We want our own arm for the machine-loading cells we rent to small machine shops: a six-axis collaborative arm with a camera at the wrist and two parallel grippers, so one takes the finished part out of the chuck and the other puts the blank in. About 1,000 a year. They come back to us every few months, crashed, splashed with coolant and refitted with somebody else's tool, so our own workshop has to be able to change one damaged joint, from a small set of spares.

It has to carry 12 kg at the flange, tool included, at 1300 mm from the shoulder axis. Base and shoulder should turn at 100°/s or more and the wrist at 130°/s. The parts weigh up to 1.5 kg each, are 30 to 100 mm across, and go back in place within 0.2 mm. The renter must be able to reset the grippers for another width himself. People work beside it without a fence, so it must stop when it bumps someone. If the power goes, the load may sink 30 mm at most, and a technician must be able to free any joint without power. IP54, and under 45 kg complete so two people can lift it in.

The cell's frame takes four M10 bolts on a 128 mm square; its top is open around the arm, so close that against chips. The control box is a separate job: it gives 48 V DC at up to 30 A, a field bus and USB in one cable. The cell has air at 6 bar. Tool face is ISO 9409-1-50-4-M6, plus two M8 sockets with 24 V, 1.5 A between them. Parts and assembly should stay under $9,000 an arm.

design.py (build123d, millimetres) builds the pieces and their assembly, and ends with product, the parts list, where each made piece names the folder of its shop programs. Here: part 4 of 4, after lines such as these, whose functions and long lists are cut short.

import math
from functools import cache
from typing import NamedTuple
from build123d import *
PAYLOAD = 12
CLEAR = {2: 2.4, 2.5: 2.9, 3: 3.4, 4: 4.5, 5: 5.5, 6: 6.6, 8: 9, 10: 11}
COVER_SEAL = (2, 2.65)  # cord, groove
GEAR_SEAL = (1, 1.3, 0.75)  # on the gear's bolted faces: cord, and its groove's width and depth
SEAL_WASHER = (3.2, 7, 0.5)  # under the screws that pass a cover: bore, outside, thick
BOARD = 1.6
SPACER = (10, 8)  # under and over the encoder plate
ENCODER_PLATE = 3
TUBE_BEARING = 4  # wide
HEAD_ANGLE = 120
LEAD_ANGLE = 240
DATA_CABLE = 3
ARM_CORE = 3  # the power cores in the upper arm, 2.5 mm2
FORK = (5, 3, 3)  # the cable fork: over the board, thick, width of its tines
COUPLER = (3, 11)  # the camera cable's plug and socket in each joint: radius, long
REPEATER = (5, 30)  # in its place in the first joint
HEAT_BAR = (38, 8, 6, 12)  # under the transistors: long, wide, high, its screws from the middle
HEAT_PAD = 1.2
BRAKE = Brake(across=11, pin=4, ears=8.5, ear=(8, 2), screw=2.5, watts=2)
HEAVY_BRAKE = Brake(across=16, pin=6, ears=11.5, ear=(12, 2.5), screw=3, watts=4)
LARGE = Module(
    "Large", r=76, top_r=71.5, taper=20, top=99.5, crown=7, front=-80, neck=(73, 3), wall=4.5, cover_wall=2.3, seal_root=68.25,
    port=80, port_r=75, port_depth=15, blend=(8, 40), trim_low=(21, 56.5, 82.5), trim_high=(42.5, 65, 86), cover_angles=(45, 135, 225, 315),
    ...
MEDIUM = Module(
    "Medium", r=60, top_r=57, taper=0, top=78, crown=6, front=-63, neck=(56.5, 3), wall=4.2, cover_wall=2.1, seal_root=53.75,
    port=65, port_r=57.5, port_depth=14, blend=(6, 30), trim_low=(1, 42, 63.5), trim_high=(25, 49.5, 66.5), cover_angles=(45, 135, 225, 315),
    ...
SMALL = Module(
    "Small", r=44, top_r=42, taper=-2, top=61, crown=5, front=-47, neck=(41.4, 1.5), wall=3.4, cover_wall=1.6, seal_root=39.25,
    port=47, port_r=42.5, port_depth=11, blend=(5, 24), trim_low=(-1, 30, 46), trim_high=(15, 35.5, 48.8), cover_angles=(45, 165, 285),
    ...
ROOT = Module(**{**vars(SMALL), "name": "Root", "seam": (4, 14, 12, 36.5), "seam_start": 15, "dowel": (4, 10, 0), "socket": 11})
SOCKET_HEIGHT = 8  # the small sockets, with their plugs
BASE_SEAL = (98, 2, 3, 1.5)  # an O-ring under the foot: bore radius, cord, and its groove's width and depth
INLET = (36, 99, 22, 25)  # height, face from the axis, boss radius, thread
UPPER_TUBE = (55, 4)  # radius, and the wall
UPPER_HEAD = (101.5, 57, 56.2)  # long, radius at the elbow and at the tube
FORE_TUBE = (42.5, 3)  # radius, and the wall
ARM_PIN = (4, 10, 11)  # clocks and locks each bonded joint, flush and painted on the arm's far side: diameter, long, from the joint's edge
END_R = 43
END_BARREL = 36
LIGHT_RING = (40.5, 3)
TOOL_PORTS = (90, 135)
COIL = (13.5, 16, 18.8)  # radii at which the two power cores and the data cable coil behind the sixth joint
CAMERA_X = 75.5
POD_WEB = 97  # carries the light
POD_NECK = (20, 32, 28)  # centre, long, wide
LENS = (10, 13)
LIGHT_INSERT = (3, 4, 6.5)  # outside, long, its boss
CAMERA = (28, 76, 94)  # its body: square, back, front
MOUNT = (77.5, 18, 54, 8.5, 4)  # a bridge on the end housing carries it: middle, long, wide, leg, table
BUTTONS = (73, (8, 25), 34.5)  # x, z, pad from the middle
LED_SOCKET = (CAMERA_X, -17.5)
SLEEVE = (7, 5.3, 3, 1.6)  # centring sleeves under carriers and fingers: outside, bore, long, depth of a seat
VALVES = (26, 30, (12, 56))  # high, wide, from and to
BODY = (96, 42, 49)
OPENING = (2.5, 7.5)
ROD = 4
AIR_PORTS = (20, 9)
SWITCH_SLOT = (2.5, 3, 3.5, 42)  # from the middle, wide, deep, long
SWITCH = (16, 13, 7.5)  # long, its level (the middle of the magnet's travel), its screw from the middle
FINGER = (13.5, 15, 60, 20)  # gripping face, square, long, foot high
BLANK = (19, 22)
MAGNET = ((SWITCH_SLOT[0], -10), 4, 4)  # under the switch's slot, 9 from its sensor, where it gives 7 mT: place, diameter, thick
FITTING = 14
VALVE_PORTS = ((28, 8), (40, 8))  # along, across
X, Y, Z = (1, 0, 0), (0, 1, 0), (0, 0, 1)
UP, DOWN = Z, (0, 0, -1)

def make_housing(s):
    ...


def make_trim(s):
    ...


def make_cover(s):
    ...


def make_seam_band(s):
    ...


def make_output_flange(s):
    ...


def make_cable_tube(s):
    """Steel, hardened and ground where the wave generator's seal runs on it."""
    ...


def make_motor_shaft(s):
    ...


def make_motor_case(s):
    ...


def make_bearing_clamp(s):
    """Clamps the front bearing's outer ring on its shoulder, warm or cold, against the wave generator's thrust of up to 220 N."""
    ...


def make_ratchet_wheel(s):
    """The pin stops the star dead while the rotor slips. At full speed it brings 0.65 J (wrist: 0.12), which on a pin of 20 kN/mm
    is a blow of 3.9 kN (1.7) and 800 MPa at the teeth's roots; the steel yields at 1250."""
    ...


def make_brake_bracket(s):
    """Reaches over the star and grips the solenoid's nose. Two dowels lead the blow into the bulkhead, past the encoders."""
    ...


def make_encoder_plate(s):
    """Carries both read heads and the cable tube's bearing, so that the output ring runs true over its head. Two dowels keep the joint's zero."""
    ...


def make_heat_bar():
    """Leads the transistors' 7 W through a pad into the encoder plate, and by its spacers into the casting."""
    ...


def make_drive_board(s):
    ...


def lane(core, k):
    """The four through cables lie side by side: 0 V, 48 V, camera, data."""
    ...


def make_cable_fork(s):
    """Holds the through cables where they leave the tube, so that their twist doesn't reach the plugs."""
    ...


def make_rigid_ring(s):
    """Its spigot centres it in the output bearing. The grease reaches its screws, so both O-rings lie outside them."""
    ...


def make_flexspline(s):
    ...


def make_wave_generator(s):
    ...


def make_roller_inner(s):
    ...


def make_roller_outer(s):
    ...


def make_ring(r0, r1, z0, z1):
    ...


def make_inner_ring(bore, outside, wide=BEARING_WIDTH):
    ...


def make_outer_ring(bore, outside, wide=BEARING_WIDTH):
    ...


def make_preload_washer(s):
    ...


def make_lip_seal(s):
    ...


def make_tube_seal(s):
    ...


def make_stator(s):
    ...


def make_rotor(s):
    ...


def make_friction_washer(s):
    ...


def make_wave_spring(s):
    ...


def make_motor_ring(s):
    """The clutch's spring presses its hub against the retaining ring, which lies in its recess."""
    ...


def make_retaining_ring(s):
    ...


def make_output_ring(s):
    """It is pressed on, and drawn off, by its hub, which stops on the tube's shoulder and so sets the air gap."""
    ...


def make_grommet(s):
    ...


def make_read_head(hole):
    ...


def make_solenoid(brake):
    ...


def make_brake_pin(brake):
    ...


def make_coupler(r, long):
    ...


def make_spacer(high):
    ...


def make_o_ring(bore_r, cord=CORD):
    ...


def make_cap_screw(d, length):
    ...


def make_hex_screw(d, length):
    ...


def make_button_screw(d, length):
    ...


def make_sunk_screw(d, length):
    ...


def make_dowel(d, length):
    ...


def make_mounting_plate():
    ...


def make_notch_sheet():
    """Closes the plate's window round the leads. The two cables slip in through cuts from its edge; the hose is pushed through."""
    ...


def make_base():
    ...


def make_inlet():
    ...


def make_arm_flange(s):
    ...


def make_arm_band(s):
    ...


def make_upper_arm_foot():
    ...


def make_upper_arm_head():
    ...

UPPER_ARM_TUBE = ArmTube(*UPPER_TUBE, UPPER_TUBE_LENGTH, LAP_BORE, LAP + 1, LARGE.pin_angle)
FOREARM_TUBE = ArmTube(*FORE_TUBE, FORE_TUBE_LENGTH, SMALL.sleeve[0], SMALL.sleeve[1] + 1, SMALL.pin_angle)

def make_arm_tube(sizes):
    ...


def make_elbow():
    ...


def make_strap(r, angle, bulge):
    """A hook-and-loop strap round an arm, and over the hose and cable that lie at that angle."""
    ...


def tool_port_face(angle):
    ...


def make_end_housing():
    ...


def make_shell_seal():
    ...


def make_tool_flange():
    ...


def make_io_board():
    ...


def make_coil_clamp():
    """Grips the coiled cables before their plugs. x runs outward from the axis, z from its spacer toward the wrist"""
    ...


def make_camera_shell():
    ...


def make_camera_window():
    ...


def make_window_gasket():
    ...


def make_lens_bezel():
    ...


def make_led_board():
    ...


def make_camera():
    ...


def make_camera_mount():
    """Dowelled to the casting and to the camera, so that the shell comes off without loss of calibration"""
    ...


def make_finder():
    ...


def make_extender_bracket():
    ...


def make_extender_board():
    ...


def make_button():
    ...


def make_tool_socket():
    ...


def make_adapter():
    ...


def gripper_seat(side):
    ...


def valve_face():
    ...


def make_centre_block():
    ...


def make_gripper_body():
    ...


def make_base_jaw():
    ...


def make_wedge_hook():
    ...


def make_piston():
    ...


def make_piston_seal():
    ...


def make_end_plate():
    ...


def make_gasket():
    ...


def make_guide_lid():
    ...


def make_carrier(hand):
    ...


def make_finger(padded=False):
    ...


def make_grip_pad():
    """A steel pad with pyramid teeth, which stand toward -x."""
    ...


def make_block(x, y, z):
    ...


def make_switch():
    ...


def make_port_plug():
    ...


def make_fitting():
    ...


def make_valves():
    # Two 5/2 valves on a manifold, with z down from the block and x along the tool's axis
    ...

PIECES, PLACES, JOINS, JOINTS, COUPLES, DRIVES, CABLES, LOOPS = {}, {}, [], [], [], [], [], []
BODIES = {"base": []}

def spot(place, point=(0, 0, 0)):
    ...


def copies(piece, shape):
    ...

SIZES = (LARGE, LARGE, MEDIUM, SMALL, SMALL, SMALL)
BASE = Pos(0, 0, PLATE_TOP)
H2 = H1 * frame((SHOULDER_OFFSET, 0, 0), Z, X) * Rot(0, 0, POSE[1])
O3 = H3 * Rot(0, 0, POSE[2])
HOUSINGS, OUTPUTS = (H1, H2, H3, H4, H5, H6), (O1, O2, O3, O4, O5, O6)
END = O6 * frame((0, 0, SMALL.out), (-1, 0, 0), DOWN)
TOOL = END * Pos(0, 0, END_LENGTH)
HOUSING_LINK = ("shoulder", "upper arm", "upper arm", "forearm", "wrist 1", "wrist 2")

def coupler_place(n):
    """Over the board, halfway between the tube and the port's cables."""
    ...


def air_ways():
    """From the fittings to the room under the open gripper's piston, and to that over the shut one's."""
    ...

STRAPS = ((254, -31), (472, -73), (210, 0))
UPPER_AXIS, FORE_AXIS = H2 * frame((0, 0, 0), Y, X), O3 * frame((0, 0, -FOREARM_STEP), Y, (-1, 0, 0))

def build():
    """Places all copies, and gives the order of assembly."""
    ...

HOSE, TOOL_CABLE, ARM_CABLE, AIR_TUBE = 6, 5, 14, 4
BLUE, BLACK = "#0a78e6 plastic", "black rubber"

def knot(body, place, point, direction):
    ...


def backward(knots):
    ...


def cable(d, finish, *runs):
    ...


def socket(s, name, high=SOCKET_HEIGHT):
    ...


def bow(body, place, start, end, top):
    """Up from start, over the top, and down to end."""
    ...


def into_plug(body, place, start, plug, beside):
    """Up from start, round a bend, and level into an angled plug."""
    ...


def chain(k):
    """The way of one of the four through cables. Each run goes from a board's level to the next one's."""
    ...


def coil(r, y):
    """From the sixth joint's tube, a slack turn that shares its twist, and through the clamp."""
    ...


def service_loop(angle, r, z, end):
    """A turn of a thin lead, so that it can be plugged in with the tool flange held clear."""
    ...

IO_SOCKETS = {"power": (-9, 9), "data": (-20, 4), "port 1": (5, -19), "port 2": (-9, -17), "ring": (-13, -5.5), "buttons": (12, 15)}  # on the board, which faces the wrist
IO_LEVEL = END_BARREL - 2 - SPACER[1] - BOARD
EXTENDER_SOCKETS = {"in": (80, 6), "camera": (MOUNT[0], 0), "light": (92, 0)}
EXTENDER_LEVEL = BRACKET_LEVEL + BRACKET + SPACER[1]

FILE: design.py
def wiring():
    ins, outs = ("tube", "tube", "port", "port", "port", "port"), ("port", "port", "tube", "tube", "tube", "tube")
    body, io_top, neck, cores = "end module", IO_LEVEL - 6, POD_NECK[0], (LARGE.core, LARGE.core, ARM_CORE, *[SMALL.core] * 4)
    io = lambda name: (IO_SOCKETS[name][0], -IO_SOCKETS[name][1], io_top)

    def on_board(n, k, first, side):
        """From a run's knot at a board's level to its plug."""
        s, H, link = SIZES[n], HOUSINGS[n], HOUSING_LINK[n]
        start = tuple((H.inverse() * Pos(*first[1])).position)
        if k < 2:
            name = "arm power" if (n, side) == (1, "port") else f"{side} power"
            return into_plug(link, H, start, socket(s, name, s.plug), (k - 0.5) * 5 * (1 if side == "tube" else -1))[1:]
        if k == 2:
            end = (1 if side == "port" else -1)
            return [knot(link, H * coupler_place(n), (0, 0, end * z), (0, 0, -end)) for z in ((COUPLER if n else REPEATER)[1] / 2, 0)]
        end = socket(s, f"{side} data")
        return bow(link, H, start, end, min(start[2] + math.dist(start, end) / 2, s.top - s.cover_wall - 1.5 - DATA_CABLE / 2))[1:]

    for k, finish in enumerate(("black plastic", "red plastic", "grey plastic", "green plastic")):  # daisy-chained from joint to joint
        for n, run in enumerate(chain(k)):
            y = -lane(SMALL.core, k)
            if n < 6:
                end = on_board(n, k, run[-1], ins[n])
            elif k < 2:
                end = [*coil(COIL[k], y), knot(body, END, (-7, 1 - COIL[k], IO_LEVEL - SMALL.plug), (-1, 0.5, 0))]
            elif k == 2:
                end = [knot(body, END, point, heading) for point, heading in (((0, y, 4), UP), ((11, y, 15), X), ((42, 0, neck - 3), X), ((62, 0, neck - 3), X),
                                                                              ((*EXTENDER_SOCKETS["in"], neck + 15), UP), ((*EXTENDER_SOCKETS["in"], EXTENDER_LEVEL - 6), UP))]
            else:
                end = [*coil(COIL[2], y), knot(body, END, (-16, -13, IO_LEVEL - SMALL.plug), (-0.5, 1, 0)), knot(body, END, io("data"), UP)]
            cable(cores[n] if k < 2 else DATA_CABLE, finish, backward(on_board(n - 1, k, run[0], outs[n - 1])) if n else [], run, end)

    for n, (s, H, link) in enumerate(zip(SIZES, HOUSINGS, HOUSING_LINK)):
        top, rise = s.board + BOARD + SOCKET_HEIGHT, s.case_r - s.lead_hole / 2 - 1

        def lead(d, finish, turn, start, r, beside, name):
            """Up at r from a part under the board, and over into a socket."""
            place = H * Rot(0, 0, turn)
            end = (Rot(0, 0, -turn) * Pos(*socket(s, name))).position + Vector(beside)
            cable(d, finish, [knot(link, place, *k) for k in start], bow(link, place, (r, start[-1][0][1], top), tuple(end), top + math.dist((r, 0), tuple(end)[:2]) / 2))

        for k in (-1, 0, 1):  # the motor's three phases
            y, place = k * (s.motor_lead + 0.1), H * Rot(0, 0, LEAD_ANGLE)
            over = (Rot(0, 0, LEAD_ANGLE) * Pos(rise, y, top)).position
            cable(s.motor_lead, "yellow plastic", [knot(link, place, (s.stator_r - 0.3, y, s.rim - 6), (1, 0, 2)), knot(link, place, (rise, y, s.rim + 1), UP)],
                  into_plug(link, H, tuple(over), (0, s.motor_socket, s.board + BOARD + s.plug), -y))
        for name, y, z in (("motor encoder", -1.2, s.plate - 1), ("output encoder", 1.2, s.plate + ENCODER_PLATE + 1)):
            lead(1.5, "white plastic", HEAD_ANGLE, [((s.encoder_r + 5.5, y, z), X), ((s.case_r - 5.5, y, z), X), ((s.case_r - 1, y, z + 4.5), UP)], s.case_r - 1, (0, 0, 0), name)
        for side in (1, -1):  # the brake's two leads
            z = s.plate + ENCODER_PLATE + 3.5
            lead(0.9, "blue plastic", 0, [((s.pin_circle + s.brake.across / 2 - 0.2, side * 1, z), X), ((s.case_r - 1.2, side * 1, z + 2.8), UP)], s.case_r - 1.2, (0, 0.8 * side, 0), "brake")

    # In the end module
    for k, (angle, name) in enumerate(zip(TOOL_PORTS, ("port 1", "port 2"))):
        cable(1.5, "white plastic", [knot(body, END * tool_port_face(angle).location, (0, 0, -8), DOWN)], service_loop(angle, 7, io_top - 6.5 + 1.6 * k, io(name)))
    cable(1.2, "white plastic", [knot(body, END, (-LIGHT_RING[0], 0, END_BARREL + 1), X), knot(body, END, (-33, 0, END_BARREL + 1), X), knot(body, END, (-30.8, 0, END_BARREL - 3), DOWN), knot(body, END, (-30.8, 0, io_top), DOWN),
                                 knot(body, END, (-23, 2.5, io_top - 5), (1, 0.3, 0)), knot(body, END, io("ring"), UP)])
    for side in (1, -1):
        for k, (z, pole) in enumerate((z, pole) for z in BUTTONS[1] for pole in (-1, 1)):
            y, high, pin = side * 4.5, neck - 4 + 1.2 * k, (io("buttons")[0] + 1.2 * k - 1.8, io("buttons")[1] + 0.6 * side, io_top)
            cable(0.9, "white plastic", [knot(body, END, (BUTTONS[0], side * (BUTTONS[2] - 13.5), z + 2 * pole), (0, -side, 0)), knot(body, END, (56, y, high), (-1, 0, 0)), knot(body, END, (38, y, high), (-1, 0, 0))],
                  service_loop(-20, 6.5 - side / 2, io_top - 7.4 + k, pin))

    # The camera's lead has a turn under its mount and the light's two leads one round the camera, so that they can be plugged in with mount and shell held clear
    board, x = EXTENDER_LEVEL + BOARD + 6, MOUNT[0]
    turn = (((7, 0), X), ((13, 7), Y), ((6, 14), (-1, 0, 0)), ((-6, 14), (-1, 0, 0)), ((-13, 7), (0, -1, 0)), ((-7, 0), X))
    cable(2, "grey plastic", [knot(body, END, (x, 0, board), UP)], [knot(body, END, (x + u, v, board + 5.5), heading) for (u, v), heading in turn], [knot(body, END, (x, 0, CAMERA[1]), UP)])
    r, z = CAMERA[0] / 2 + 3.5, CAMERA[1] + 8
    turn = (((r, 11), Y), ((11, r), (-1, 0, 0)), ((-11, r), (-1, 0, 0)), ((-r, 11), (0, -1, 0)), ((-r, -11), (0, -1, 0)), ((-11, -r), X))
    for pole in (0.5, -0.5):
        cable(0.9, "white plastic", [knot(body, END, (EXTENDER_SOCKETS["light"][0], -pole, board), UP), knot(body, END, (CAMERA_X + r, -pole, z - 11), UP)],
              [knot(body, END, (CAMERA_X + u, v, z + pole), heading) for (u, v), heading in turn], [knot(body, END, (LED_SOCKET[0] - pole, LED_SOCKET[1], high), UP) for high in (z + 9, POD_WEB + 1)])

    # On the tool
    valve = TOOL * valve_face().location
    for side in (1, -1):
        G = TOOL * gripper_seat(side).location
        for x, (along, across) in zip((side * AIR_PORTS[0], -side * AIR_PORTS[0]), VALVE_PORTS):
            start = (TOOL.inverse() * G * Pos(x, BODY[1] / 2 + FITTING, AIR_PORTS[1])).position
            end = (valve_face().location * Pos(along, side * across, VALVES[0] + 4)).position
            low = end.X - 16
            cable(AIR_TUBE, BLACK, [knot(body, TOOL, tuple(start), (-1, 0, 0)), knot(body, TOOL, (end.X, start.Y, start.Z), (-1, 0, 0)),
                                    knot(body, TOOL, (low, (start.Y + end.Y) / 2, (start.Z + end.Z) / 2), (0, end.Y - start.Y, end.Z - start.Z)), knot(body, TOOL, tuple(end), X)])
        over = -BODY[1] / 2
        cable(2.2, BLACK, [knot(body, G, (SWITCH_SLOT[0], over, SWITCH[1] - 6), (0, -1, 0)), knot(body, G, (SWITCH_SLOT[0] + 3 * side, over - 9, 1), (0.6 * side, -0.3, -1)), knot(body, G, (side * 20, over - 10, -6), (side, 0, 0)),
                           knot(body, G, (side * 30, over - 9, -3), (side, 0.4, 0.3)), knot(body, G, (side * 37, over + 3, 1), Y), knot(body, G, (side * 37, -over, 1), Y),
                           knot(body, valve, (VALVES[2][0] + 5, side * VALVES[1] / 2, VALVES[0] / 2), (0, -side, 0))])

    def smooth(rows):
        """Knots through (body, frame, point), each heading from the one before to the one after."""
        points = [Vector(spot(place, point)) for _, place, point in rows]
        heads = [((points[min(k + 1, len(rows) - 1)] - p).normalized() if k < len(rows) - 1 else Vector()) + ((p - points[k - 1]).normalized() if k else Vector()) for k, p in enumerate(points)]
        return [[row[0], [round(v, 2) for v in p], [round(v, 4) for v in head.normalized()]] for row, p, head in zip(rows, points, heads)]

    def strapped(k, r, aside):
        axis, (along, angle) = (UPPER_AXIS, UPPER_AXIS, FORE_AXIS)[k], STRAPS[k]
        return [(("upper arm", "upper arm", "forearm")[k], axis * Rot(0, 0, angle), (r, aside, along + d)) for d in ((-10, 10) if k < 2 else (0,))]

    on = lambda body, place, *points: [(body, place, p) for p in points]
    cable(ARM_CABLE, BLACK, [knot("base", BASE, (-149, 0, INLET[0]), (-1, 0, 0))], smooth(on("base", BASE, (-149, 0, 36), (-172, -16, 37), (-175, -48, 37), (-156, -92, 33), (-126, -130, 26), (-86, -150, 18), (-52, -160, 12), (-42, -159, 1), (-34, -156, -12)))[1:])
    cable(HOSE, BLUE, smooth(on("base", BASE, (-29, -143, -12), (-25, -146, 0), (2, -161, 59), (30, -174, 109)) + on("upper arm", H2, (-20, 100, -20), (34, 105, -13), (97, 87, -9), (164, 69, -13))
                             + strapped(0, 58.1, 3) + on("upper arm", H2, (345, 45, -38), (410, 33, -49)) + strapped(1, 59.9, 3) + on("upper arm", H2, (515, 32, -88), (550, 62, -142))
                             + on("forearm", O3, (-105, -40, -184), (-144, -5, -194), (-184, 30, -176), (-198, 46, -141), (-222, 46, -120), (-243, 22, -65), (-297, -39, -15), (-347, -117, 22), (-385, -182, 40), (-426, -265, 50), (-451, -339, 43))
                             + on(body, TOOL, (-289, -91, 220), (-269, -84, 203), (-214, -69, 163), (-160, -62, 122), (-115, -55, 99), (-97, -16, 88), (-91, 0, 64))))
    cable(TOOL_CABLE, BLACK, smooth(on("base", BASE, (5, -170, -12), (7, -170, 0), (21, -167, 52), (35, -165, 104)) + on("upper arm", H2, (-16, 93, -44), (38, 99, -38), (100, 82, -27), (166, 64, -25))
                                    + strapped(0, 57.6, -3) + on("upper arm", H2, (345, 40, -42), (410, 27, -52)) + strapped(1, 59.4, -3) + on("upper arm", H2, (515, 24, -86), (549, 52, -135))
                                    + on("forearm", O3, (-97, -35, -177), (-134, 0, -186), (-177, 32, -167), (-198, 45, -134), (-222, 45, -113), (-240, 35, -64), (-288, -8, -28), (-332, -60, -1), (-378, -133, 17), (-414, -196, 24), (-444, -266, 18), (-468, -318, -8))
                                    + on(body, TOOL, (-262, -32, 144), (-212, -15, 109), (-161, -10, 79), (-129, -13, 67), (-104, 0, 56))))


if __name__ == "__main__":
    order = build()
    assembly = Compound(children=[
        *copies("Adapter", make_adapter()),  # Adapter
        *copies("Base", make_base()),  # Base
        *copies("Base jaw", make_base_jaw()),  # Base jaw
        *copies("Camera mount", make_camera_mount()),  # Camera mount
        *copies("Camera shell", make_camera_shell()),  # Camera shell
        *copies("Camera window", make_camera_window()),  # Camera window
        *copies("Centre block", make_centre_block()),  # Centre block
        *copies("Elbow", make_elbow()),  # Elbow
        *copies("End housing", make_end_housing()),  # End housing
        *copies("End plate", make_end_plate()),  # End plate
        *copies("Extender board", make_extender_board()),  # Extender board
        *copies("Extender bracket", make_extender_bracket()),  # Extender bracket
        *copies("Finger", make_finger()),  # Finger
        *copies("Forearm tube", make_arm_tube(FOREARM_TUBE)),  # Forearm tube
        *copies("Gasket", make_gasket()),  # Gasket
        *copies("Gripper body", make_gripper_body()),  # Gripper body
        *copies("Guide lid", make_guide_lid()),  # Guide lid
        *copies("Heat bar", make_heat_bar()),  # Heat bar
        *copies("IO board", make_io_board()),  # IO board
        *copies("Large arm band", make_arm_band(LARGE)),  # Large arm band
        *copies("Large arm flange", make_arm_flange(LARGE)),  # Large arm flange
        *copies("Large bearing clamp", make_bearing_clamp(LARGE)),  # Large bearing clamp
        *copies("Large brake bracket", make_brake_bracket(LARGE)),  # Large brake bracket
        *copies("Large cable fork", make_cable_fork(LARGE)),  # Large cable fork
        *copies("Large cable tube", make_cable_tube(LARGE)),  # Large cable tube
        *copies("Large cover", make_cover(LARGE)),  # Large cover
        *copies("Large drive board", make_drive_board(LARGE)),  # Large drive board
        *copies("Large encoder plate", make_encoder_plate(LARGE)),  # Large encoder plate
        *copies("Large housing", make_housing(LARGE)),  # Large housing
        *copies("Large motor case", make_motor_case(LARGE)),  # Large motor case
        *copies("Large motor shaft", make_motor_shaft(LARGE)),  # Large motor shaft
        *copies("Large output flange", make_output_flange(LARGE)),  # Large output flange
        *copies("Large ratchet wheel", make_ratchet_wheel(LARGE)),  # Large ratchet wheel
        *copies("Large seam band", make_seam_band(LARGE)),  # Large seam band
        *copies("Large trim band", make_trim(LARGE)),  # Large trim band
        *copies("Left finger carrier", make_carrier(-1)),  # Left finger carrier
        *copies("Lens bezel", make_lens_bezel()),  # Lens bezel
        *copies("Light board", make_led_board()),  # Light board
        *copies("Medium arm band", make_arm_band(MEDIUM)),  # Medium arm band
        *copies("Medium arm flange", make_arm_flange(MEDIUM)),  # Medium arm flange
        *copies("Medium bearing clamp", make_bearing_clamp(MEDIUM)),  # Medium bearing clamp
        *copies("Medium brake bracket", make_brake_bracket(MEDIUM)),  # Medium brake bracket
        *copies("Medium cable fork", make_cable_fork(MEDIUM)),  # Medium cable fork
        *copies("Medium cable tube", make_cable_tube(MEDIUM)),  # Medium cable tube
        *copies("Medium cover", make_cover(MEDIUM)),  # Medium cover
        *copies("Medium drive board", make_drive_board(MEDIUM)),  # Medium drive board
        *copies("Medium encoder plate", make_encoder_plate(MEDIUM)),  # Medium encoder plate
        *copies("Medium housing", make_housing(MEDIUM)),  # Medium housing
        *copies("Medium motor case", make_motor_case(MEDIUM)),  # Medium motor case
        *copies("Medium motor shaft", make_motor_shaft(MEDIUM)),  # Medium motor shaft
        *copies("Medium output flange", make_output_flange(MEDIUM)),  # Medium output flange
        *copies("Medium ratchet wheel", make_ratchet_wheel(MEDIUM)),  # Medium ratchet wheel
        *copies("Medium seam band", make_seam_band(MEDIUM)),  # Medium seam band
        *copies("Medium trim band", make_trim(MEDIUM)),  # Medium trim band
        *copies("Mounting plate", make_mounting_plate()),  # Mounting plate
        *copies("Notch sheet", make_notch_sheet()),  # Notch sheet
        *copies("Padded finger", make_finger(True)),  # Padded finger
        *copies("Piston", make_piston()),  # Piston
        *copies("Right finger carrier", make_carrier(1)),  # Right finger carrier
        *copies("Root arm flange", make_arm_flange(ROOT)),  # Root arm flange
        *copies("Small arm band", make_arm_band(SMALL)),  # Small arm band
        *copies("Small arm flange", make_arm_flange(SMALL)),  # Small arm flange
        *copies("Small bearing clamp", make_bearing_clamp(SMALL)),  # Small bearing clamp
        *copies("Small brake bracket", make_brake_bracket(SMALL)),  # Small brake bracket
        *copies("Small cable fork", make_cable_fork(SMALL)),  # Small cable fork
        *copies("Small cable tube", make_cable_tube(SMALL)),  # Small cable tube
        *copies("Small cover", make_cover(SMALL)),  # Small cover
        *copies("Small drive board", make_drive_board(SMALL)),  # Small drive board
        *copies("Small encoder plate", make_encoder_plate(SMALL)),  # Small encoder plate
        *copies("Small housing", make_housing(SMALL)),  # Small housing
        *copies("Small motor case", make_motor_case(SMALL)),  # Small motor case
        *copies("Small motor shaft", make_motor_shaft(SMALL)),  # Small motor shaft
        *copies("Small output flange", make_output_flange(SMALL)),  # Small output flange
        *copies("Small ratchet wheel", make_ratchet_wheel(SMALL)),  # Small ratchet wheel
        *copies("Small seam band", make_seam_band(SMALL)),  # Small seam band
        *copies("Small trim band", make_trim(SMALL)),  # Small trim band
        *copies("Tool flange", make_tool_flange()),  # Tool flange
        *copies("Upper arm foot", make_upper_arm_foot()),  # Upper arm foot
        *copies("Upper arm head", make_upper_arm_head()),  # Upper arm head
        *copies("Upper arm tube", make_arm_tube(UPPER_ARM_TUBE)),  # Upper arm tube
        *copies("Wedge hook", make_wedge_hook()),  # Wedge hook
        *copies("Window gasket", make_window_gasket()),  # Window gasket
        *copies("Air fitting", make_fitting()),  # Air fitting
        *copies("Arm connector", make_inlet()),  # Arm connector
        *copies("Arm pin", make_dowel(*ARM_PIN[:2])),  # Arm pin
        *copies("Base bolt", make_cap_screw(10, 35)),  # Base bolt
        *copies("Base seal", make_o_ring(*BASE_SEAL[:2])),  # Base seal
        *copies("Bearing 6702 inner ring", make_inner_ring(SMALL.tube[1], SMALL.bearings[2][1], TUBE_BEARING)),  # Bearing 6702 inner ring
        *copies("Bearing 6702 outer ring", make_outer_ring(SMALL.tube[1], SMALL.bearings[2][1], TUBE_BEARING)),  # Bearing 6702 outer ring
        *copies("Bearing 6705 inner ring", make_inner_ring(MEDIUM.tube[1], MEDIUM.bearings[2][1], TUBE_BEARING)),  # Bearing 6705 inner ring
        *copies("Bearing 6705 outer ring", make_outer_ring(MEDIUM.tube[1], MEDIUM.bearings[2][1], TUBE_BEARING)),  # Bearing 6705 outer ring
        *copies("Bearing 6706 inner ring", make_inner_ring(LARGE.tube[1], LARGE.bearings[2][1], TUBE_BEARING)),  # Bearing 6706 inner ring
        *copies("Bearing 6706 outer ring", make_outer_ring(LARGE.tube[1], LARGE.bearings[2][1], TUBE_BEARING)),  # Bearing 6706 outer ring
        *copies("Bearing 6804 inner ring", make_inner_ring(SMALL.shaft[1], SMALL.bearings[1][1])),  # Bearing 6804 inner ring
        *copies("Bearing 6804 outer ring", make_outer_ring(SMALL.shaft[1], SMALL.bearings[1][1])),  # Bearing 6804 outer ring
        *copies("Bearing 6805 inner ring", make_inner_ring(SMALL.shaft[3], SMALL.bearings[0][1])),  # Bearing 6805 inner ring
        *copies("Bearing 6805 outer ring", make_outer_ring(SMALL.shaft[3], SMALL.bearings[0][1])),  # Bearing 6805 outer ring
        *copies("Bearing 6806 inner ring", make_inner_ring(MEDIUM.shaft[1], MEDIUM.bearings[1][1])),  # Bearing 6806 inner ring
        *copies("Bearing 6806 outer ring", make_outer_ring(MEDIUM.shaft[1], MEDIUM.bearings[1][1])),  # Bearing 6806 outer ring
        *copies("Bearing 6807 inner ring", make_inner_ring(MEDIUM.shaft[3], MEDIUM.bearings[0][1])),  # Bearing 6807 inner ring
        *copies("Bearing 6807 outer ring", make_outer_ring(MEDIUM.shaft[3], MEDIUM.bearings[0][1])),  # Bearing 6807 outer ring
        *copies("Bearing 6808 inner ring", make_inner_ring(LARGE.shaft[1], LARGE.bearings[1][1])),  # Bearing 6808 inner ring
        *copies("Bearing 6808 outer ring", make_outer_ring(LARGE.shaft[1], LARGE.bearings[1][1])),  # Bearing 6808 outer ring
        *copies("Bearing 6809 inner ring", make_inner_ring(LARGE.shaft[3], LARGE.bearings[0][1])),  # Bearing 6809 inner ring
        *copies("Bearing 6809 outer ring", make_outer_ring(LARGE.shaft[3], LARGE.bearings[0][1])),  # Bearing 6809 outer ring
        *copies("Blank", make_block(2 * (FINGER[0] + OPENING[0]), *BLANK)),  # Blank
        *copies("Brake pin", make_brake_pin(BRAKE)),  # Brake pin
        *copies("Brake solenoid", make_solenoid(BRAKE)),  # Brake solenoid
        *copies("Button", make_button()),  # Button
        *copies("Cable clamp", make_coil_clamp()),  # Cable clamp
        *copies("Camera", make_camera()),  # Camera
        *copies("Camera lead coupler", make_coupler(*COUPLER)),  # Camera lead coupler
        *copies("Centring sleeve", make_ring(SLEEVE[1] / 2, SLEEVE[0] / 2, 0, SLEEVE[2])),  # Centring sleeve
        *copies("Forearm strap", make_strap(FORE_TUBE[0], 0, 14)),  # Forearm strap
        *copies("Grip pad", make_grip_pad()),  # Grip pad
        *copies("Heavy brake pin", make_brake_pin(HEAVY_BRAKE)),  # Heavy brake pin
        *copies("Heavy brake solenoid", make_solenoid(HEAVY_BRAKE)),  # Heavy brake solenoid
        *copies("Insert M2", make_ring(1, LIGHT_INSERT[0] / 2, -LIGHT_INSERT[1], 0)),  # Insert M2
        *copies("Insert M2.5", make_ring(1.25, 1.75, -4, 0)),  # Insert M2.5
        *copies("Large cover seal", make_o_ring(LARGE.seal_root, COVER_SEAL[0])),  # Large cover seal
        *copies("Large brim seal", make_o_ring(LARGE.gear_seals[1], GEAR_SEAL[0])),  # Large brim seal
        *copies("Large flexspline", make_flexspline(LARGE)),  # Large flexspline
        *copies("Large friction washer", make_friction_washer(LARGE)),  # Large friction washer
        *copies("Large grommet", make_grommet(LARGE)),  # Large grommet
        *copies("Large lip seal", make_lip_seal(LARGE)),  # Large lip seal
        *copies("Large motor encoder ring", make_motor_ring(LARGE)),  # Large motor encoder ring
        *copies("Large output bearing inner ring", make_roller_inner(LARGE)),  # Large output bearing inner ring
        *copies("Large output bearing outer ring", make_roller_outer(LARGE)),  # Large output bearing outer ring
        *copies("Large output encoder ring", make_output_ring(LARGE)),  # Large output encoder ring
        *copies("Large preload washer", make_preload_washer(LARGE)),  # Large preload washer
        *copies("Large retaining ring", make_retaining_ring(LARGE)),  # Large retaining ring
        *copies("Large rigid ring", make_rigid_ring(LARGE)),  # Large rigid ring
        *copies("Large rigid ring seal", make_o_ring(LARGE.gear_seals[0], GEAR_SEAL[0])),  # Large rigid ring seal
        *copies("Large rotor", make_rotor(LARGE)),  # Large rotor
        *copies("Large stator", make_stator(LARGE)),  # Large stator
        *copies("Large tube seal", make_tube_seal(LARGE)),  # Large tube seal
        *copies("Large wave generator", make_wave_generator(LARGE)),  # Large wave generator
        *copies("Large wave spring", make_wave_spring(LARGE)),  # Large wave spring
        *copies("Lens seal", make_o_ring(LENS[0])),  # Lens seal
        *copies("Light guide", make_finder()),  # Light guide
        *copies("Light ring", make_ring(LIGHT_RING[0], END_R, END_BARREL, END_BARREL + LIGHT_RING[1])),  # Light ring
        *copies("Lower strap", make_strap(UPPER_TUBE[0], 0, 14)),  # Lower strap

        *copies("Medium cover seal", make_o_ring(MEDIUM.seal_root, COVER_SEAL[0])),  # Medium cover seal
        *copies("Medium brim seal", make_o_ring(MEDIUM.gear_seals[1], GEAR_SEAL[0])),  # Medium brim seal
        *copies("Medium flexspline", make_flexspline(MEDIUM)),  # Medium flexspline
        *copies("Medium friction washer", make_friction_washer(MEDIUM)),  # Medium friction washer
        *copies("Medium grommet", make_grommet(MEDIUM)),  # Medium grommet
        *copies("Medium lip seal", make_lip_seal(MEDIUM)),  # Medium lip seal
        *copies("Medium motor encoder ring", make_motor_ring(MEDIUM)),  # Medium motor encoder ring
        *copies("Medium output bearing inner ring", make_roller_inner(MEDIUM)),  # Medium output bearing inner ring
        *copies("Medium output bearing outer ring", make_roller_outer(MEDIUM)),  # Medium output bearing outer ring
        *copies("Medium output encoder ring", make_output_ring(MEDIUM)),  # Medium output encoder ring
        *copies("Medium preload washer", make_preload_washer(MEDIUM)),  # Medium preload washer
        *copies("Medium retaining ring", make_retaining_ring(MEDIUM)),  # Medium retaining ring
        *copies("Medium rigid ring", make_rigid_ring(MEDIUM)),  # Medium rigid ring
        *copies("Medium rigid ring seal", make_o_ring(MEDIUM.gear_seals[0], GEAR_SEAL[0])),  # Medium rigid ring seal
        *copies("Medium rotor", make_rotor(MEDIUM)),  # Medium rotor
        *copies("Medium stator", make_stator(MEDIUM)),  # Medium stator
        *copies("Medium tube seal", make_tube_seal(MEDIUM)),  # Medium tube seal
        *copies("Medium wave generator", make_wave_generator(MEDIUM)),  # Medium wave generator
        *copies("Medium wave spring", make_wave_spring(MEDIUM)),  # Medium wave spring
        *copies("Motor encoder head", make_read_head(2)),  # Motor encoder head
        *copies("Output encoder head", make_read_head(CLEAR[2])),  # Output encoder head
        *copies("Piston magnet", make_ring(0, MAGNET[1] / 2, 0, MAGNET[2])),  # Piston magnet
        *copies("Piston seal", make_piston_seal()),  # Piston seal
        *copies("Piston switch", make_switch()),  # Piston switch
        *copies("Port plug", make_port_plug()),  # Port plug
        *copies("Rod seal", make_o_ring(ROD)),  # Rod seal
        *copies("Sealing washer", make_ring(SEAL_WASHER[0] / 2, SEAL_WASHER[1] / 2, 0, SEAL_WASHER[2])),  # Sealing washer
        *copies("Shell seal", make_shell_seal()),  # Shell seal
        *copies("Small cover seal", make_o_ring(SMALL.seal_root, COVER_SEAL[0])),  # Small cover seal
        *copies("Small brim seal", make_o_ring(SMALL.gear_seals[1], GEAR_SEAL[0])),  # Small brim seal
        *copies("Small flexspline", make_flexspline(SMALL)),  # Small flexspline
        *copies("Small friction washer", make_friction_washer(SMALL)),  # Small friction washer
        *copies("Small grommet", make_grommet(SMALL)),  # Small grommet
        *copies("Small lip seal", make_lip_seal(SMALL)),  # Small lip seal
        *copies("Small motor encoder ring", make_motor_ring(SMALL)),  # Small motor encoder ring
        *copies("Small output bearing inner ring", make_roller_inner(SMALL)),  # Small output bearing inner ring
        *copies("Small output bearing outer ring", make_roller_outer(SMALL)),  # Small output bearing outer ring
        *copies("Small output encoder ring", make_output_ring(SMALL)),  # Small output encoder ring
        *copies("Small preload washer", make_preload_washer(SMALL)),  # Small preload washer
        *copies("Small retaining ring", make_retaining_ring(SMALL)),  # Small retaining ring
        *copies("Small rigid ring", make_rigid_ring(SMALL)),  # Small rigid ring
        *copies("Small rigid ring seal", make_o_ring(SMALL.gear_seals[0], GEAR_SEAL[0])),  # Small rigid ring seal
        *copies("Small rotor", make_rotor(SMALL)),  # Small rotor
        *copies("Small stator", make_stator(SMALL)),  # Small stator
        *copies("Small tube seal", make_tube_seal(SMALL)),  # Small tube seal
        *copies("Small wave generator", make_wave_generator(SMALL)),  # Small wave generator
        *copies("Small wave spring", make_wave_spring(SMALL)),  # Small wave spring
        *copies("Thermal pad", make_block(*HEAT_BAR[:2], HEAT_PAD)),  # Thermal pad
        *copies("Tool socket", make_tool_socket()),  # Tool socket
        *copies("Upper strap", make_strap(UPPER_HEAD[1] - 0.5, 0, 14)),  # Upper strap
        *copies("USB repeater", make_coupler(*REPEATER)),  # USB repeater
        *copies("Valves", make_valves()),  # Valves
        *copies("Button screw M3x10", make_button_screw(3, 10)),  # Button screw M3x10
        *copies("Cap screw M2.5x6", make_cap_screw(2.5, 6)),  # Cap screw M2.5x6
        *copies("Cap screw M2x10", make_cap_screw(2, 10)),  # Cap screw M2x10
        *copies("Cap screw M2x4", make_cap_screw(2, 4)),  # Cap screw M2x4
        *copies("Cap screw M2x5", make_cap_screw(2, 5)),  # Cap screw M2x5
        *copies("Cap screw M2x8", make_cap_screw(2, 8)),  # Cap screw M2x8
        *copies("Cap screw M3x14", make_cap_screw(3, 14)),  # Cap screw M3x14
        *copies("Cap screw M3x16", make_cap_screw(3, 16)),  # Cap screw M3x16
        *copies("Cap screw M3x25", make_cap_screw(3, 25)),  # Cap screw M3x25
        *copies("Cap screw M3x40", make_cap_screw(3, 40)),  # Cap screw M3x40
        *copies("Cap screw M3x6", make_cap_screw(3, 6)),  # Cap screw M3x6
        *copies("Cap screw M3x8", make_cap_screw(3, 8)),  # Cap screw M3x8
        *copies("Cap screw M4x16", make_cap_screw(4, 16)),  # Cap screw M4x16
        *copies("Cap screw M4x20", make_cap_screw(4, 20)),  # Cap screw M4x20
        *copies("Cap screw M4x35", make_cap_screw(4, 35)),  # Cap screw M4x35
        *copies("Cap screw M4x50", make_cap_screw(4, 50)),  # Cap screw M4x50
        *copies("Cap screw M5x16", make_cap_screw(5, 16)),  # Cap screw M5x16
        *copies("Cap screw M5x20", make_cap_screw(5, 20)),  # Cap screw M5x20
        *copies("Cap screw M5x25", make_cap_screw(5, 25)),  # Cap screw M5x25
        *copies("Cap screw M5x30", make_cap_screw(5, 30)),  # Cap screw M5x30
        *copies("Cap screw M5x40", make_cap_screw(5, 40)),  # Cap screw M5x40
        *copies("Cap screw M6x12", make_cap_screw(6, 12)),  # Cap screw M6x12
        *copies("Cap screw M6x20", make_cap_screw(6, 20)),  # Cap screw M6x20
        *copies("Cap screw M6x30", make_cap_screw(6, 30)),  # Cap screw M6x30
        *copies("Dowel 2x6", make_dowel(2, 6)),  # Dowel 2x6
        *copies("Dowel 3x10", make_dowel(3, 10)),  # Dowel 3x10
        *copies("Dowel 3x18", make_dowel(3, 18)),  # Dowel 3x18
        *copies("Dowel 3x8", make_dowel(3, 8)),  # Dowel 3x8
        *copies("Dowel 4x10", make_dowel(4, 10)),  # Dowel 4x10
        *copies("Dowel 4x18", make_dowel(4, 18)),  # Dowel 4x18
        *copies("Dowel 5x12", make_dowel(5, 12)),  # Dowel 5x12
        *copies("Dowel 6x12", make_dowel(6, 12)),  # Dowel 6x12
        *copies("Hexagon screw M3x10", make_hex_screw(3, 10)),  # Hexagon screw M3x10
        *copies("Hexagon screw M3x14", make_hex_screw(3, 14)),  # Hexagon screw M3x14
        *copies("Hexagon screw M4x14", make_hex_screw(4, 14)),  # Hexagon screw M4x14
        *copies("Hexagon screw M5x20", make_hex_screw(5, 20)),  # Hexagon screw M5x20
        *copies("Hexagon screw M6x20", make_hex_screw(6, 20)),  # Hexagon screw M6x20
        *copies("Spacer 10", make_spacer(SPACER[0])),  # Spacer 10
        *copies("Spacer 5", make_spacer(FORK[0])),  # Spacer 5
        *copies("Spacer 8", make_spacer(SPACER[1])),  # Spacer 8
        *copies("Stand screw", make_button_screw(6, 12)),  # Stand screw
        *copies("Sunk screw M2x5", make_sunk_screw(2, 5)),  # Sunk screw M2x5
        *copies("Sunk screw M2x6", make_sunk_screw(2, 6)),  # Sunk screw M2x6
        *copies("Sunk screw M3x8", make_sunk_screw(3, 8)),  # Sunk screw M3x8
        *copies("Sunk screw M4x12", make_sunk_screw(4, 12)),  # Sunk screw M4x12
        *copies("Washer M10", make_ring(5.25, 10, 0, 2)),  # Washer M10
    ])

    wiring()
    product = {
        "name": "Collaborative arm with dual gripper",
        "yearly": 1000,
        "pieces": PIECES,
        "bodies": BODIES,
        "joins": JOINS,
        # The six ranges are the bare arm's; in the cell the controller keeps J2 off the mounting plate and the tool off the arm
        "joints": JOINTS,
        "couples": COUPLES,
        "loops": LOOPS,
        # The 12 kg include the 2.7 kg tool and hold for a load within 50 mm of the flange. In the fingers, 220 mm out, J2's rated torque carries 7.8 kg of work at full reach, and 9.3 kg within 1180 mm.
        "drives": DRIVES,
        "tools": [{"on": "Tool flange-1", "at": spot(TOOL), "payload_kg": PAYLOAD}],
        # Rails. Drive power, 48 V, 30 A (fused in the control box): through the arm connector, then by the red and black cores from board to board.
        #   To J1 and J2: 4 mm2 and XT60 plugs. On to J3: 15 A fuse on J2's board, 2.5 mm2, XT30. On to the wrist: 8 A fuse on J3's board, 1 mm2, XT30. The IO board has a 2 A fuse.
        #   The bridges draw power, not their phase current, and the controller shares out 1400 W: 700 W at most beyond J2, 380 W beyond J3.
        #   The green cable has six cores: the field bus with its ground, and three 48 V lines, each fused at 1 A in the control box:
        #   LOGIC stays on at a stop, and feeds each board's 3.3 V converter (controller, encoders, current amplifiers); STOP_A alone feeds the brake coils; STOP_B alone the gate drivers' 12 V converters.
        #   24 V, 1.5 A: a converter on the IO board, for the status ring and, through an electronic fuse that trips at 1.6 A and latches off, for the tool sockets; the board's controller reads and switches it.
        #   24 V, 0.15 A (fused at 0.5 A in the control box): by the screened grey cable to the extender board, which makes 5 V, 0.6 A for its hub, the camera and the light. 6 m of AWG 28 drop 0.4 V.
        #   USB runs in the same cable: 3.6 m from the control box to a repeater under J1's cover, which its port feeds, then 2.4 m to the hub. The couplers' ways are 24 V, ground, the pair and the screen.
        #   24 V, 0.2 A and air at 6 bar for the valves: from the cell, by the black cable and the blue hose along the arm.
        # Motors: the bridge of the joint's drive board, socket J5, three yellow leads; 24 A (J1, J2), 16 A (J3) and 5.5 A (J4 to J6) rms at peak torque.
        # Brakes: from STOP_A through transistor Q7, socket J6, two blue leads; without current the pin drops into the ratchet. Encoders: sockets J7 and J8, a white lead each.
        # Buttons, status ring and tool sockets: the IO board, white leads. Light: the extender board, switched by the camera's strobe output. Piston switches: the valve terminal's inputs.
        # The arm carries nothing above 48 V. Mains and its earth are in the control box, and so is the braking resistor, on the arm's side of the contactors.
        # The stop button is on the control box's hand stick. The drives brake the arm, and 0.5 s later, whatever the controllers do, the box's two safety channels open STOP_A, STOP_B and the contactors.
        #   No motor can feed those two lines, so all pins drop and all bridges lose their gate drive.
        "cables": CABLES,
        "order": order,
        "show": [{"move": {"J1": 50, "J2": 45, "J3": -5, "J4": -25}, "seconds": 1.5}, {"move": {"gripper B": -8.9}, "seconds": 0.5},
                 {"move": {"J5": -45, "J6": 90}, "seconds": 1.2}, {"move": {"J1": -40, "J2": 10, "J3": -30, "J4": 20, "J5": 30, "J6": -60}, "seconds": 1.5},
                 {"move": {"J1": 0, "J2": 0, "J3": 0, "J4": 0, "J5": 0, "J6": 0}, "seconds": 1.2}, {"move": {"gripper B": 0}, "seconds": 0.4}],
        "stands": False,
        "mounted": ["Mounting plate-1", *[f"Base bolt-{k}" for k in range(1, 5)]],
        "part_of": "machine loading cell",
        # 33.3 kg of arm, and by estimate 2.7 kg of tool and 2.3 kg of mounting plate
        "spec": {"grams": 38300, "volts": 48, "watts": 300, "ip": 54, "mates": [["Tool flange-1", "PCD 50"]], "flows": air_ways(),
                 "loads": [{"on": "Tool flange-1", "newtons": round(9.81 * PAYLOAD), "way": DOWN, "at": spot(TOOL)}]},
    }
